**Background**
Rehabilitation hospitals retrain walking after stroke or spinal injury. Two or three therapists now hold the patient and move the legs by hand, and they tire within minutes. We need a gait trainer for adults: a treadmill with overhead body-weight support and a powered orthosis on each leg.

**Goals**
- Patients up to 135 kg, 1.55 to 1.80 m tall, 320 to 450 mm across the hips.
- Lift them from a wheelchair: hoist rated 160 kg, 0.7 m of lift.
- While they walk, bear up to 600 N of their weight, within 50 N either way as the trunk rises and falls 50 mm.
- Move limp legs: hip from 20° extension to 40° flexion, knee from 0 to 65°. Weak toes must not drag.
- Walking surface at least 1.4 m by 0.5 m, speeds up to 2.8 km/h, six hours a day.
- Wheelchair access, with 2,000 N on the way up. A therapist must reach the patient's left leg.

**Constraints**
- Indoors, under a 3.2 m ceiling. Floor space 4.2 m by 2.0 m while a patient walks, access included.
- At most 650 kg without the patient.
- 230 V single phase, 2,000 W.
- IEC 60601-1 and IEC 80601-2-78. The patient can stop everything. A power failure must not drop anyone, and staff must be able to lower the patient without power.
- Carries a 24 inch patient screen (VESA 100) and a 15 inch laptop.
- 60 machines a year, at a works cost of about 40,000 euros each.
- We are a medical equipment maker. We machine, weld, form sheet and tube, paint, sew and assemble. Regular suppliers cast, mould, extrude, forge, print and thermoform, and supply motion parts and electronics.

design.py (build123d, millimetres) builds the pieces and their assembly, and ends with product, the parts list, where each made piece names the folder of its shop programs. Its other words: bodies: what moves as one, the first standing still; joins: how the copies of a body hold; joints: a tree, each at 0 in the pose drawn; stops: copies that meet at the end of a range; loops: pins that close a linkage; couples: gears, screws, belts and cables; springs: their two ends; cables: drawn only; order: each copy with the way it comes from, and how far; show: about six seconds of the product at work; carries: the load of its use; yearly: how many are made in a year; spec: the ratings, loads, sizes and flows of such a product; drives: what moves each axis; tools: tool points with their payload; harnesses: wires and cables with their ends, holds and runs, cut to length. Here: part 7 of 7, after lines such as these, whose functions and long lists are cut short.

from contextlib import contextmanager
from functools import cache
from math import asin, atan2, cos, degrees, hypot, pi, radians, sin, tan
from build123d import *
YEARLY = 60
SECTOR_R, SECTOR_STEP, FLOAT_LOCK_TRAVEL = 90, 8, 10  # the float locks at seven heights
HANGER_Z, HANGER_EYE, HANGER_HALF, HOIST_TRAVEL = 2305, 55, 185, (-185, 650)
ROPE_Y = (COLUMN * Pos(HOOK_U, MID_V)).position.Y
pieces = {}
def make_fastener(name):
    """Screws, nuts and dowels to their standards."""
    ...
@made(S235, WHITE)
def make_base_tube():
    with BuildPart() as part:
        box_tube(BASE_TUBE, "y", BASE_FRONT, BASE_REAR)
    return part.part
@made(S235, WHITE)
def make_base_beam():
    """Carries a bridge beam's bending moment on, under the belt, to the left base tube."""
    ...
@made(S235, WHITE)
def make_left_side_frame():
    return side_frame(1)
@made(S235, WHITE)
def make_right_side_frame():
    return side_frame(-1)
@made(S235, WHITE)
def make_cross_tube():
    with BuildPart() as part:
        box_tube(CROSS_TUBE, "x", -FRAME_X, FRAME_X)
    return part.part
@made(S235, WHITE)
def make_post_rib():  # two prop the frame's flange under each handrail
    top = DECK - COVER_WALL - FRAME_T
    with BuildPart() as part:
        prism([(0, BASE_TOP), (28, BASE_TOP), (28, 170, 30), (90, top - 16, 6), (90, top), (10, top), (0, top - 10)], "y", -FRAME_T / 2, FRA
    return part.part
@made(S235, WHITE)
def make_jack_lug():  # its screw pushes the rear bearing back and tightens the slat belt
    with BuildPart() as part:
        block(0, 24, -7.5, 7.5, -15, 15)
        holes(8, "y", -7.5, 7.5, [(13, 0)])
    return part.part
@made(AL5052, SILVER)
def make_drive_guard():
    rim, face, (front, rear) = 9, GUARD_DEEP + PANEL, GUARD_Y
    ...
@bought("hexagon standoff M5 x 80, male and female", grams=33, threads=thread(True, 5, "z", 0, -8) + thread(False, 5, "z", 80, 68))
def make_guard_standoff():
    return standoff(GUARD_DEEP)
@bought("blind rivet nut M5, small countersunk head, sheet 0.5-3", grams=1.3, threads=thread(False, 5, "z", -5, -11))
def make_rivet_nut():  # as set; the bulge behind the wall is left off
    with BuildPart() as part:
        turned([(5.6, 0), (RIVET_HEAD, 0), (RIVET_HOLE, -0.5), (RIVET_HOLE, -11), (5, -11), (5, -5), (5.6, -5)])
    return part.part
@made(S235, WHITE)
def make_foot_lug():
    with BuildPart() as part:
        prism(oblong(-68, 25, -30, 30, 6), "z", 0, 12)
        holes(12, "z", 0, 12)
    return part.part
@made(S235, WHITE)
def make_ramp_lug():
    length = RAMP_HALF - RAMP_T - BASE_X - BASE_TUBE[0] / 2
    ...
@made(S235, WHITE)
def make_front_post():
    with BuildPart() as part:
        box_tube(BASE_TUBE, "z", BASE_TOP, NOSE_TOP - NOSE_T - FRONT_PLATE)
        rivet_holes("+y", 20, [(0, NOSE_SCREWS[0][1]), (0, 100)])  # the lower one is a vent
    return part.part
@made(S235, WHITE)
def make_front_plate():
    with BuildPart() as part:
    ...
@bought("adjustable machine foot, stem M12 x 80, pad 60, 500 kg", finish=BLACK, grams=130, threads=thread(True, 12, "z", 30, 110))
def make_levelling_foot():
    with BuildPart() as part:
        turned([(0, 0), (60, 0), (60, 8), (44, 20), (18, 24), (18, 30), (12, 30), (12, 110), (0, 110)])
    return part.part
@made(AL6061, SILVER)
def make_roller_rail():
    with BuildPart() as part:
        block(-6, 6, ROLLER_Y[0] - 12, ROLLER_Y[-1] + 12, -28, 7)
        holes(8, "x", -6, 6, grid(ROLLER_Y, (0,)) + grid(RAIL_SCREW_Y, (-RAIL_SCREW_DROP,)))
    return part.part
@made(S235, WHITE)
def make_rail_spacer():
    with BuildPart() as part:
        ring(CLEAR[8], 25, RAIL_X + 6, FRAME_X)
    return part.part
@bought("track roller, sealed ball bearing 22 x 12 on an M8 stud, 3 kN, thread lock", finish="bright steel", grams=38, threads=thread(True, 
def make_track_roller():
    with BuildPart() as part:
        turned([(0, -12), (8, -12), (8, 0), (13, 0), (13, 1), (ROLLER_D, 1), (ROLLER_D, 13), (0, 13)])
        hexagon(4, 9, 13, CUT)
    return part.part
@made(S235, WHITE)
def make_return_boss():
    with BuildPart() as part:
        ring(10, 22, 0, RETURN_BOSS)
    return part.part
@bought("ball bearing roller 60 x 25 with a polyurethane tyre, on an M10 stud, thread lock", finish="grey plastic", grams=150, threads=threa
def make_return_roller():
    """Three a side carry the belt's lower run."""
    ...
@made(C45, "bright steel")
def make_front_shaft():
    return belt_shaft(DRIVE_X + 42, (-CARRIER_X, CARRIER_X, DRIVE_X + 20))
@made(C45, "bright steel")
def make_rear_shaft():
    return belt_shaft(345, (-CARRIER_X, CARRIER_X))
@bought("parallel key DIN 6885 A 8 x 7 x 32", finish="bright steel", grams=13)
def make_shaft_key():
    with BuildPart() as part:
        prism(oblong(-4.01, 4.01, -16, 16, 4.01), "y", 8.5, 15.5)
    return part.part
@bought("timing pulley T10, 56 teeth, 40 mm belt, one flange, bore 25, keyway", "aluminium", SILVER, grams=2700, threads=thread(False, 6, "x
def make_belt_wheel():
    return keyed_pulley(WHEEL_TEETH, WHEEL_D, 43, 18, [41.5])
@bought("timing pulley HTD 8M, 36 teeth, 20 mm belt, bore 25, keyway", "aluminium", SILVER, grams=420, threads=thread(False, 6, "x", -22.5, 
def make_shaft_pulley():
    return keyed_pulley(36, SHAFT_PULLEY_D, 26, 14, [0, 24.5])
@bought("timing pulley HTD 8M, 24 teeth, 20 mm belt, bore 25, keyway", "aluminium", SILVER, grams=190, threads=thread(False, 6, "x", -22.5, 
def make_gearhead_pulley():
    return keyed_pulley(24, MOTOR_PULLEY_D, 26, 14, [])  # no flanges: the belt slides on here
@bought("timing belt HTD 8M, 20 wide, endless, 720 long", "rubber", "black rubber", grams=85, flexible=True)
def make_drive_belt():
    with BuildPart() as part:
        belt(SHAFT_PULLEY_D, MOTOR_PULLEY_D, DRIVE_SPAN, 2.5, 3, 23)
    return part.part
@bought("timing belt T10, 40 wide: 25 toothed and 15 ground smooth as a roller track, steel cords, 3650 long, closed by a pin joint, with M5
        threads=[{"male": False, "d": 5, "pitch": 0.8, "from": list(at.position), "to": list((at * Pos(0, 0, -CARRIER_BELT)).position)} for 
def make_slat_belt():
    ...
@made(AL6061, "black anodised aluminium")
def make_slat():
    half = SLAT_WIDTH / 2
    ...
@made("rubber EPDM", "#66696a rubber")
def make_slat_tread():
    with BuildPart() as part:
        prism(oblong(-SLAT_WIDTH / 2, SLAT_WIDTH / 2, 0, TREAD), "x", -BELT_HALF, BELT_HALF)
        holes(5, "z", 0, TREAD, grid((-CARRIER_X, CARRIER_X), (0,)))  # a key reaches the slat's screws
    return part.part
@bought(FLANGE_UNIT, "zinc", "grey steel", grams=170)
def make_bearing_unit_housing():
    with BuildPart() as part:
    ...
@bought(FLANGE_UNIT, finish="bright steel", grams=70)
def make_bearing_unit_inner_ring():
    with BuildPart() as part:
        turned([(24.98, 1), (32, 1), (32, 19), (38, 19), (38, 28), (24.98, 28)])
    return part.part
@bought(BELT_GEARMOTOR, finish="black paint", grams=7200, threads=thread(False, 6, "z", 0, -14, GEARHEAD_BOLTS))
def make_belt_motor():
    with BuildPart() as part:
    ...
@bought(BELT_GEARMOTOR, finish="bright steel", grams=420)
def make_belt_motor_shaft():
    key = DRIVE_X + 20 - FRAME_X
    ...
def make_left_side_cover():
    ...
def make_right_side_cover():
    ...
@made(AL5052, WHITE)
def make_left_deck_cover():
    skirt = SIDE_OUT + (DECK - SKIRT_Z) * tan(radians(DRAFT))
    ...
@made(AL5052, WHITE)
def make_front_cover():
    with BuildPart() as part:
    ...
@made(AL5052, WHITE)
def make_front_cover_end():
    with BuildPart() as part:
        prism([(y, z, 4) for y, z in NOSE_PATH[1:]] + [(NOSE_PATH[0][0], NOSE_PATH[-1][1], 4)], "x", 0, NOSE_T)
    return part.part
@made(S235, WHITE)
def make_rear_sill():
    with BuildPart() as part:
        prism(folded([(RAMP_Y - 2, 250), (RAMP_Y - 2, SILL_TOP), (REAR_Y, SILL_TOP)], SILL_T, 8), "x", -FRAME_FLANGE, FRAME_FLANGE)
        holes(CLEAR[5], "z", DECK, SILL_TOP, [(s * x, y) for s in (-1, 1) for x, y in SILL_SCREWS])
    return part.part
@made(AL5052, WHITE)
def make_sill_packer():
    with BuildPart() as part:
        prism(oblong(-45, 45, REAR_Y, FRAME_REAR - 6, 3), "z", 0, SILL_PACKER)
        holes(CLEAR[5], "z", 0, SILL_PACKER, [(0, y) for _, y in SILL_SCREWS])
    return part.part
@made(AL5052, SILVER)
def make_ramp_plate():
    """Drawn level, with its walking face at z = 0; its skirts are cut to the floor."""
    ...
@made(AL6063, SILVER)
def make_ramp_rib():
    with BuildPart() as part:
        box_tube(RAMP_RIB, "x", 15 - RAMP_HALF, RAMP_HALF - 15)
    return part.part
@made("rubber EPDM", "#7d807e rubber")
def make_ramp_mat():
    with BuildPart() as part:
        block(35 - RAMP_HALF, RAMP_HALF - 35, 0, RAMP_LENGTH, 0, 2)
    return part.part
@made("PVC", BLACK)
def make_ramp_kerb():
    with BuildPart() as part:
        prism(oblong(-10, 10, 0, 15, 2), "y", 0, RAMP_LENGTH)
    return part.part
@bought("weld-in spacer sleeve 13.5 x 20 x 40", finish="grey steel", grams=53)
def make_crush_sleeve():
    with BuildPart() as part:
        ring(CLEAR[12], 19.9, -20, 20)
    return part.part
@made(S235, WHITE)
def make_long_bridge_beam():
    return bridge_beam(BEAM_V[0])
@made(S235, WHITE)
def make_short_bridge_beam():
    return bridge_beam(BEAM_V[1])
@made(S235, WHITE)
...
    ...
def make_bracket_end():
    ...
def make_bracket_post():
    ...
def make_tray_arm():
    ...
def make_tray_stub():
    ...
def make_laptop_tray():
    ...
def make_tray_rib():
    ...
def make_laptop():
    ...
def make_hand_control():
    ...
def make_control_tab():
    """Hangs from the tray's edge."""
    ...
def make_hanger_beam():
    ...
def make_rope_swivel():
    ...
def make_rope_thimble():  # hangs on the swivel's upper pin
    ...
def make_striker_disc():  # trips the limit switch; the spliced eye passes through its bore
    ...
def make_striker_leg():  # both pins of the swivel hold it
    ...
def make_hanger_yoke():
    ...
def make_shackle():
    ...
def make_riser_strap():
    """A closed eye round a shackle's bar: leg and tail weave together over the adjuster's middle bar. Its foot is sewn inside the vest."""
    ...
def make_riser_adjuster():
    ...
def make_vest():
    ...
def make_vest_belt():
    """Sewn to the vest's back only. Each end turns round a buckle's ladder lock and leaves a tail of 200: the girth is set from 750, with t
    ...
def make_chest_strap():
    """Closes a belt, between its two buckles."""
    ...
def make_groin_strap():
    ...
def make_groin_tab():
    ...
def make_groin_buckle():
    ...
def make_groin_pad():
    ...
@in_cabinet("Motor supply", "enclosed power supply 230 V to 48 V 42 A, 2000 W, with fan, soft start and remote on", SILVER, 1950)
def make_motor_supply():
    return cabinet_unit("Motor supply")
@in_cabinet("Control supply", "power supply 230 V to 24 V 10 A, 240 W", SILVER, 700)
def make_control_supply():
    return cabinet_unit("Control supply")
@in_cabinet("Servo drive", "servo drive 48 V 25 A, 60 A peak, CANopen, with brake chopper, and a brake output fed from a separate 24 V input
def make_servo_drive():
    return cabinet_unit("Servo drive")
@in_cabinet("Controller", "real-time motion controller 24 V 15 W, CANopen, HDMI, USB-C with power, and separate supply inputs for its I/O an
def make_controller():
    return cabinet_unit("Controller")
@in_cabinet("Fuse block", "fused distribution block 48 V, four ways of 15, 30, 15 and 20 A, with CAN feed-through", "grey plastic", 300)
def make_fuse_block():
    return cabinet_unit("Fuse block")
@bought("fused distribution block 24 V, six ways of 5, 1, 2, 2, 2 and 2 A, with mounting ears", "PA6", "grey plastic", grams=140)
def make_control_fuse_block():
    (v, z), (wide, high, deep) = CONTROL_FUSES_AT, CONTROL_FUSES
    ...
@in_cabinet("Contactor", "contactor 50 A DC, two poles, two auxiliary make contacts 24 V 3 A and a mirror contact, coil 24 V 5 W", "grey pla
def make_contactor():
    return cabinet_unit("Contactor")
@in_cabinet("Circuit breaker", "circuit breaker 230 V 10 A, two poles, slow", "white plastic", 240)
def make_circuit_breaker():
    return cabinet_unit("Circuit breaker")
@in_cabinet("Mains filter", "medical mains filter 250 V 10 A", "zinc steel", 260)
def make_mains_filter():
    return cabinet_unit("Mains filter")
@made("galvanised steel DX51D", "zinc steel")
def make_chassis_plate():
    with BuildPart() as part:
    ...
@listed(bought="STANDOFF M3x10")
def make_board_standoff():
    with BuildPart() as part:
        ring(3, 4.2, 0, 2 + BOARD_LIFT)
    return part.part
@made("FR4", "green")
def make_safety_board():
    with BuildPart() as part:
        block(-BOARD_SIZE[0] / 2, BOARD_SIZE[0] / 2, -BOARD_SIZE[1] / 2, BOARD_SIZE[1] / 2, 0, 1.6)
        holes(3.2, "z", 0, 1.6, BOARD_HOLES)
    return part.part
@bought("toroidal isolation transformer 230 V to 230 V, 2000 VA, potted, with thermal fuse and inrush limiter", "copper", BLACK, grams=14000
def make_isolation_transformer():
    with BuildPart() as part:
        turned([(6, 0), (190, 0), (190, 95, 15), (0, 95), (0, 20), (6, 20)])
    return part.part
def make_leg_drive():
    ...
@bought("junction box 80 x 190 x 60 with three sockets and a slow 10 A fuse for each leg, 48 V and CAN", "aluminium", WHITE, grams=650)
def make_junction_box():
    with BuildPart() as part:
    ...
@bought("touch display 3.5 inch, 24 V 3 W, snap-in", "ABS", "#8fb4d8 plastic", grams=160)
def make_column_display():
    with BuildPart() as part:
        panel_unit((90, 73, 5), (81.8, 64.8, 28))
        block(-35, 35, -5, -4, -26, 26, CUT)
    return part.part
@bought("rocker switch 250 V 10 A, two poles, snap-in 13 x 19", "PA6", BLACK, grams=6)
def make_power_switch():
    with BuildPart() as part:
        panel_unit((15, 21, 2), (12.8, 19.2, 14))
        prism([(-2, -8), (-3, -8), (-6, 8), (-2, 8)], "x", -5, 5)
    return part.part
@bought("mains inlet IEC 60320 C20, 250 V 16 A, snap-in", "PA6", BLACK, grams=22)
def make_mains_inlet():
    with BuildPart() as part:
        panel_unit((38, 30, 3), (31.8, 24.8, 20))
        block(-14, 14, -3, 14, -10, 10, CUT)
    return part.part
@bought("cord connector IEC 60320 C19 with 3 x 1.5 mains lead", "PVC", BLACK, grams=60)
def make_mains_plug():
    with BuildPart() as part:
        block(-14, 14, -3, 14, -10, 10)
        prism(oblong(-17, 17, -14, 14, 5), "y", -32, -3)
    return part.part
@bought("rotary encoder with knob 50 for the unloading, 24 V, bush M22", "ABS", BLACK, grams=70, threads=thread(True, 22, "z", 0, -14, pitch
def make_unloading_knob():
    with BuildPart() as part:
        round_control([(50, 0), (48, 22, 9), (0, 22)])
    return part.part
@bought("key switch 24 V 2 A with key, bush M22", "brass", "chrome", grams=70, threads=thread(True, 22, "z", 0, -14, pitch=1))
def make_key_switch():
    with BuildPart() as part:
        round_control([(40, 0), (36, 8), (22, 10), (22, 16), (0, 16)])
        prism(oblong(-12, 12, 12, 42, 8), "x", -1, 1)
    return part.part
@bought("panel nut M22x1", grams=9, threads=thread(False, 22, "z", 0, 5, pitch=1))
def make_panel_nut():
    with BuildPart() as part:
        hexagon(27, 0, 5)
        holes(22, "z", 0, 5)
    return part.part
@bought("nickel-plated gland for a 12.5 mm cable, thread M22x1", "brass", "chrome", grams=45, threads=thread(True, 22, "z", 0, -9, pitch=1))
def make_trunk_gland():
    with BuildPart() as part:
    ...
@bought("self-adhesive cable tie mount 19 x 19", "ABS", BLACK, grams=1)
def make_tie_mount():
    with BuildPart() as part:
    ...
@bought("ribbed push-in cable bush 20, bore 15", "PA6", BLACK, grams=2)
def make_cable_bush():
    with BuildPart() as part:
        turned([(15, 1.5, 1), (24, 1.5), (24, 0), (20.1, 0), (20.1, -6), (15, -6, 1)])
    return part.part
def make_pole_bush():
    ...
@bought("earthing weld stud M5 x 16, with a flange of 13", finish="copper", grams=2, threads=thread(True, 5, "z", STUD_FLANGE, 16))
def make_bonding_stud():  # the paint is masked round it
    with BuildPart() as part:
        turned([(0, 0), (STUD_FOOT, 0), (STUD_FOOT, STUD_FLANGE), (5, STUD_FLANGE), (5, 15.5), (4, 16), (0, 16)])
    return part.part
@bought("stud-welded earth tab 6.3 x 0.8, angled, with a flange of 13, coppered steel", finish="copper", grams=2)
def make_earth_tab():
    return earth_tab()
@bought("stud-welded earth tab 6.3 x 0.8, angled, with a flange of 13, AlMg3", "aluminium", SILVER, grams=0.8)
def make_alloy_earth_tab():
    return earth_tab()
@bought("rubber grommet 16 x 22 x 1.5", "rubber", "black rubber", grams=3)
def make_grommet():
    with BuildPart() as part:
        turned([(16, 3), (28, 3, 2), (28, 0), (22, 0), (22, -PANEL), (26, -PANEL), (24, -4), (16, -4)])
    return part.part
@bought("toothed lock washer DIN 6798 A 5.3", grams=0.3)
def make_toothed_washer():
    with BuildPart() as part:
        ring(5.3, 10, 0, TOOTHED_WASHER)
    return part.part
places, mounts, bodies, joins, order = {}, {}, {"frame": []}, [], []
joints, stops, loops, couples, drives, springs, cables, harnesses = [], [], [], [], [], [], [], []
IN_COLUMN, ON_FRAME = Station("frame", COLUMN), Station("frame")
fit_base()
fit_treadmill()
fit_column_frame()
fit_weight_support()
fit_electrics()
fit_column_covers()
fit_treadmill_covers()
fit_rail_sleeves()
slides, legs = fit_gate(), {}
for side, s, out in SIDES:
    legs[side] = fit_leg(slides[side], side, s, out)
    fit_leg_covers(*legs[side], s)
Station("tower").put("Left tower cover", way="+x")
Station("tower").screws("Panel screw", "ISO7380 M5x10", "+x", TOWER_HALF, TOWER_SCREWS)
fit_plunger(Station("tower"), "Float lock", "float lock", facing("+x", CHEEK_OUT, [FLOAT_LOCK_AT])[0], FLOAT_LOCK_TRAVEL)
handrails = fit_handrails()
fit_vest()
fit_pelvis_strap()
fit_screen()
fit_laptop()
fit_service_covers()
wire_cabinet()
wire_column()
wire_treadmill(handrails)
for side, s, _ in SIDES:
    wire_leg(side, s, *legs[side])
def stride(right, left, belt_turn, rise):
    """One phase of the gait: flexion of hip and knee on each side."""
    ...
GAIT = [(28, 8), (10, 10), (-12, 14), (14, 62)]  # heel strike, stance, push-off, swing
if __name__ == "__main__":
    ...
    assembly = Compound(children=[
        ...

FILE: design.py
        *[at * make_fastener("ISO4762 M5x20") for at in places["Stop screw, thread lock"]],  # Stop screw, thread lock
        *[at * make_fastener("ISO4762 M6x20") for at in places["Plate screw"]],  # Plate screw
        *[at * make_joint_encoder() for at in places["Joint encoder"]],  # Joint encoder
        *[at * make_fastener("ISO4762 M3x10") for at in places["Encoder screw"]],  # Encoder screw
        *[at * make_leg_drive() for at in places["Leg drive"]],  # Leg drive
        *[at * make_shank_bar() for at in places["Shank bar"]],  # Shank bar
        *[at * make_knee_plate() for at in places["Knee plate"]],  # Knee plate
        *[at * make_thigh_guide() for at in places["Thigh guide"]],  # Thigh guide
        *[at * make_knee_encoder_plate() for at in places["Knee encoder plate"]],  # Knee encoder plate
        *[at * make_thigh_lock_pin() for at in places["Thigh lock pin"]],  # Thigh lock pin
        *[at * make_thigh_lock() for at in places["Thigh lock"]],  # Thigh lock
        *[at * make_pressure_screw() for at in places["Pressure screw"]],  # Pressure screw
        *[at * make_lifter_arm() for at in places["Lifter arm"]],  # Lifter arm
        *[at * make_fastener("ISO4762 M5x20") for at in places["Lifter screw, thread lock"]],  # Lifter screw, thread lock
        *[at * make_calf_clamp() for at in places["Calf clamp"]],  # Calf clamp
        *[at * make_ankle_slider() for at in places["Ankle slider"]],  # Ankle slider
        *[at * make_length_lock_pin() for at in places["Length lock pin"]],  # Length lock pin
        *[at * make_length_lock() for at in places["Length lock"]],  # Length lock
        *[at * make_cuff_sleeve() for at in places["Cuff sleeve"]],  # Cuff sleeve
        *[at * make_calf_cuff_shell() for at in places["Calf cuff shell"]],  # Calf cuff shell
        *[at * make_cuff_boss() for at in places["Cuff boss"]],  # Cuff boss
        *[at * make_shank_cuff_rod() for at in places["Shank cuff rod"]],  # Shank cuff rod
        *[at * make_cuff_lever() for at in places["Cuff lever"]],  # Cuff lever
        *[at * make_calf_cuff_band() for at in places["Calf cuff band"]],  # Calf cuff band
        *[at * make_calf_cuff_pad() for at in places["Calf cuff pad"]],  # Calf cuff pad
        *[at * make_ankle_cuff_shell() for at in places["Ankle cuff shell"]],  # Ankle cuff shell
        *[at * make_ankle_cuff_band() for at in places["Ankle cuff band"]],  # Ankle cuff band
        *[at * make_ankle_cuff_pad() for at in places["Ankle cuff pad"]],  # Ankle cuff pad
        *[at * make_lifter_bar() for at in places["Lifter bar"]],  # Lifter bar
        *[at * make_lifter_spring() for at in places["Lifter spring"]],  # Lifter spring
        *[at * make_lifter_strap() for at in places["Lifter strap"]],  # Lifter strap
        *[at * make_buckle() for at in places["Buckle"]],  # Buckle
        *[at * make_toe_sling() for at in places["Toe sling"]],  # Toe sling
        *[at * make_leg_bolt_washer() for at in places["Leg bolt washer"]],  # Leg bolt washer
        *[at * make_fastener("ISO4762 M10x85") for at in places["Leg bolt"]],  # Leg bolt
        *[at * make_right_hip_cover_half() for at in places["Right hip cover half"]],  # Right hip cover half
        *[at * make_right_thigh_cover_half() for at in places["Right thigh cover half"]],  # Right thigh cover half
        *[at * make_left_hip_cover_half() for at in places["Left hip cover half"]],  # Left hip cover half
        *[at * make_hip_pad() for at in places["Hip pad"]],  # Hip pad
        *[at * make_left_thigh_cover_half() for at in places["Left thigh cover half"]],  # Left thigh cover half
        *[at * make_cover_plug() for at in places["Cover plug"]],  # Cover plug
        *[at * make_thigh_slider() for at in places["Thigh slider"]],  # Thigh slider
        *[at * make_thigh_cuff_rod() for at in places["Thigh cuff rod"]],  # Thigh cuff rod
        *[at * make_thigh_cuff_shell() for at in places["Thigh cuff shell"]],  # Thigh cuff shell
        *[at * make_thigh_cuff_band() for at in places["Thigh cuff band"]],  # Thigh cuff band
        *[at * make_thigh_cuff_pad() for at in places["Thigh cuff pad"]],  # Thigh cuff pad
        *[at * make_left_tower_cover() for at in places["Left tower cover"]],  # Left tower cover
        *[at * make_float_lock_pin() for at in places["Float lock pin"]],  # Float lock pin
        *[at * make_float_lock() for at in places["Float lock"]],  # Float lock
        *[at * make_rail_hub() for at in places["Rail hub"]],  # Rail hub
        *[at * make_rail_arm() for at in places["Rail arm"]],  # Rail arm
        *[at * make_rail_arm_end() for at in places["Rail arm end"]],  # Rail arm end
        *[at * make_grip_tube() for at in places["Grip tube"]],  # Grip tube
        *[at * make_grip_foam() for at in places["Grip foam"]],  # Grip foam
        *[at * make_grip_plug() for at in places["Grip plug"]],  # Grip plug
        *[at * make_rail_post() for at in places["Rail post"]],  # Rail post
        *[at * make_post_bung() for at in places["Post bung"]],  # Post bung
        *[at * make_fastener("ISO4026 M8x12") for at in places["Hub set screw, thread lock"]],  # Hub set screw, thread lock
        *[at * make_emergency_stop_button() for at in places["Emergency stop button"]],  # Emergency stop button
        *[at * make_emergency_stop() for at in places["Emergency stop"]],  # Emergency stop
        *[at * make_fastener("ISO4762 M4x10") for at in places["Stop switch screw"]],  # Stop switch screw
        *[at * make_rail_lever() for at in places["Rail lever"]],  # Rail lever
        *[at * make_rail_lock_pin() for at in places["Rail lock pin"]],  # Rail lock pin
        *[at * make_rail_lock() for at in places["Rail lock"]],  # Rail lock
        *[at * make_hanger_beam() for at in places["Hanger beam"]],  # Hanger beam
        *[at * make_rope_swivel() for at in places["Rope swivel"]],  # Rope swivel
        *[at * make_striker_leg() for at in places["Striker leg"]],  # Striker leg
        *[at * make_striker_disc() for at in places["Striker disc"]],  # Striker disc
        *[at * make_rope_thimble() for at in places["Rope thimble"]],  # Rope thimble
        *[at * make_fastener("ISO4762 M8x35") for at in places["Swivel pin, thread lock"]],  # Swivel pin, thread lock
        *[at * make_hanger_yoke() for at in places["Hanger yoke"]],  # Hanger yoke
        *[at * make_shackle() for at in places["Shackle"]],  # Shackle
        *[at * make_fastener("ISO4762 M8x30") for at in places["Shackle pin, thread lock"]],  # Shackle pin, thread lock
        *[at * make_riser_adjuster() for at in places["Riser adjuster"]],  # Riser adjuster
        *[at * make_riser_strap() for at in places["Riser strap"]],  # Riser strap
        *[at * make_vest() for at in places["Vest"]],  # Vest
        *[at * make_chest_strap() for at in places["Chest strap"]],  # Chest strap
        *[at * make_vest_belt() for at in places["Vest belt"]],  # Vest belt
        *[at * make_groin_buckle() for at in places["Groin buckle"]],  # Groin buckle
        *[at * make_groin_strap() for at in places["Groin strap"]],  # Groin strap
        *[at * make_groin_tab() for at in places["Groin tab"]],  # Groin tab
        *[at * make_groin_pad() for at in places["Groin pad"]],  # Groin pad
        *[at * make_pelvis_strap() for at in places["Pelvis strap"]],  # Pelvis strap
        *[at * make_strap_keeper() for at in places["Strap keeper"]],  # Strap keeper
        *[at * make_pole_flange() for at in places["Pole flange"]],  # Pole flange
        *[at * make_pole_sleeve() for at in places["Pole sleeve"]],  # Pole sleeve
        *[at * make_screen_pole() for at in places["Screen pole"]],  # Screen pole
        *[at * make_fastener("ISO7380 M8x12") for at in places["Pole screw"]],  # Pole screw
        *[at * make_lower_screen_arm() for at in places["Lower screen arm"]],  # Lower screen arm
        *[at * make_pole_lever() for at in places["Pole lever"]],  # Pole lever
        *[at * make_pole_bush() for at in places["Pole bush"]],  # Pole bush
        *[at * make_pole_cap() for at in places["Pole cap"]],  # Pole cap
        *[at * make_screen_elbow() for at in places["Screen elbow"]],  # Screen elbow
        *[at * make_fastener("ISO4762 M8x50") for at in places["Arm screw"]],  # Arm screw
        *[at * make_upper_screen_arm() for at in places["Upper screen arm"]],  # Upper screen arm
        *[at * make_screen_head() for at in places["Screen head"]],  # Screen head
        *[at * make_knuckle_cap() for at in places["Knuckle cap"]],  # Knuckle cap
        *[at * make_screen_boss() for at in places["Screen boss"]],  # Screen boss
        *[at * make_screen_plate() for at in places["Screen plate"]],  # Screen plate
        *[at * make_fastener("ISO7380 M5x20") for at in places["Screen head screw"]],  # Screen head screw
        *[at * make_screen() for at in places["Screen"]],  # Screen
        *[at * make_fastener("ISO7380 M4x10") for at in places["Screen screw"]],  # Screen screw
        *[at * make_bracket_post() for at in places["Bracket post"]],  # Bracket post
        *[at * make_tray_arm() for at in places["Tray arm"]],  # Tray arm
        *[at * make_fastener("ISO4026 M8x12") for at in places["Arm set screw"]],  # Arm set screw
        *[at * make_bracket_end() for at in places["Bracket end"]],  # Bracket end
        *[at * make_laptop_tray() for at in places["Laptop tray"]],  # Laptop tray
        *[at * make_tray_stub() for at in places["Tray stub"]],  # Tray stub
        *[at * make_tray_rib() for at in places["Tray rib"]],  # Tray rib
        *[at * make_control_tab() for at in places["Control tab"]],  # Control tab
        *[at * make_laptop() for at in places["Laptop"]],  # Laptop
        *[at * make_hand_control() for at in places["Hand control"]],  # Hand control
        *[at * make_left_side_cover() for at in places["Left side cover"]],  # Left side cover
        *[at * make_right_side_cover() for at in places["Right side cover"]],  # Right side cover
        *[at * make_outer_panel() for at in places["Outer panel"]],  # Outer panel
        *[at * make_foot_hood() for at in places["Foot hood"]],  # Foot hood
        *[at * make_foot_panel() for at in places["Foot panel"]],  # Foot panel
    ])

product = {
    "name": "Gait rehabilitation treadmill exoskeleton",
    "yearly": YEARLY,
    "pieces": pieces, "bodies": bodies, "joins": joins, "joints": joints, "stops": stops, "loops": loops, "couples": couples,
    "drives": drives, "springs": springs, "order": order,
    # Rails. 230 V 10 A: inlet, breaker, power switch, filter, isolation transformer, the two supplies.
    # 48 V 42 A: motor supply, two contactors in series, fuse block; from there to the drives of belt (30 A), winch and preload (15 A each)
    # and through the 4 mm2 trunk (20 A) and the junction box (10 A a leg) to the two leg drives. The contactors close dry; then the controller starts the supply.
    # 24 V 10 A: control supply, control fuse block; from there to the controller with the laptop (5 A), its panel, hand control and hoist sensors (1 A),
    # and the drives' logic, the brakes, the safety board and the screen (2 A each). They draw 7.2 A in all.
    # Belt, winch and preload motors: each has one hybrid cable to its servo drive, with its encoder and brake.
    # Hip and knee motors, their encoders, the joint encoders and the load cells: one harness an axis, to the leg drive.
    # Load pin, travel sensor and limit switch: one harness, to the controller.
    # Either stop button opens both channels, and each channel drops its own contactor. The brakes' 24 V passes the auxiliary
    # contacts of both, so they fall in whatever the drives do.
    # A reset takes only if both mirror contacts and both force-guided relays have fallen back. The lowering handle needs no power.
    "cables": cables, "harnesses": harnesses,
    "tools": [{"on": "Hanger beam-1", "at": [0, ROPE_Y, HANGER_Z], "payload_kg": 160}],
    "show": [{"move": {"float lock": FLOAT_LOCK_TRAVEL}, "seconds": 0.4}, {"move": {"winch": -70, "preload": -60, "float": 5}, "seconds": 3}]
    + [stride(GAIT[k % 4], GAIT[(k + 2) % 4], 200 * (k + 1), 2 + 2 * (k % 2)) for k in range(8)],
    "carries": [{"on": ["Hanger beam-1"], "newtons": 1570}, {"on": [f"Slat tread-{k}" for k in range(55, 60)], "newtons": 1325}, {"on": ["Ramp mat-1"], "newtons": 2000}],
    "spec": {"grams": 500000, "volts": 230, "watts": 2000, "mates": [["Screen plate-1", "VESA 100"]]},
}
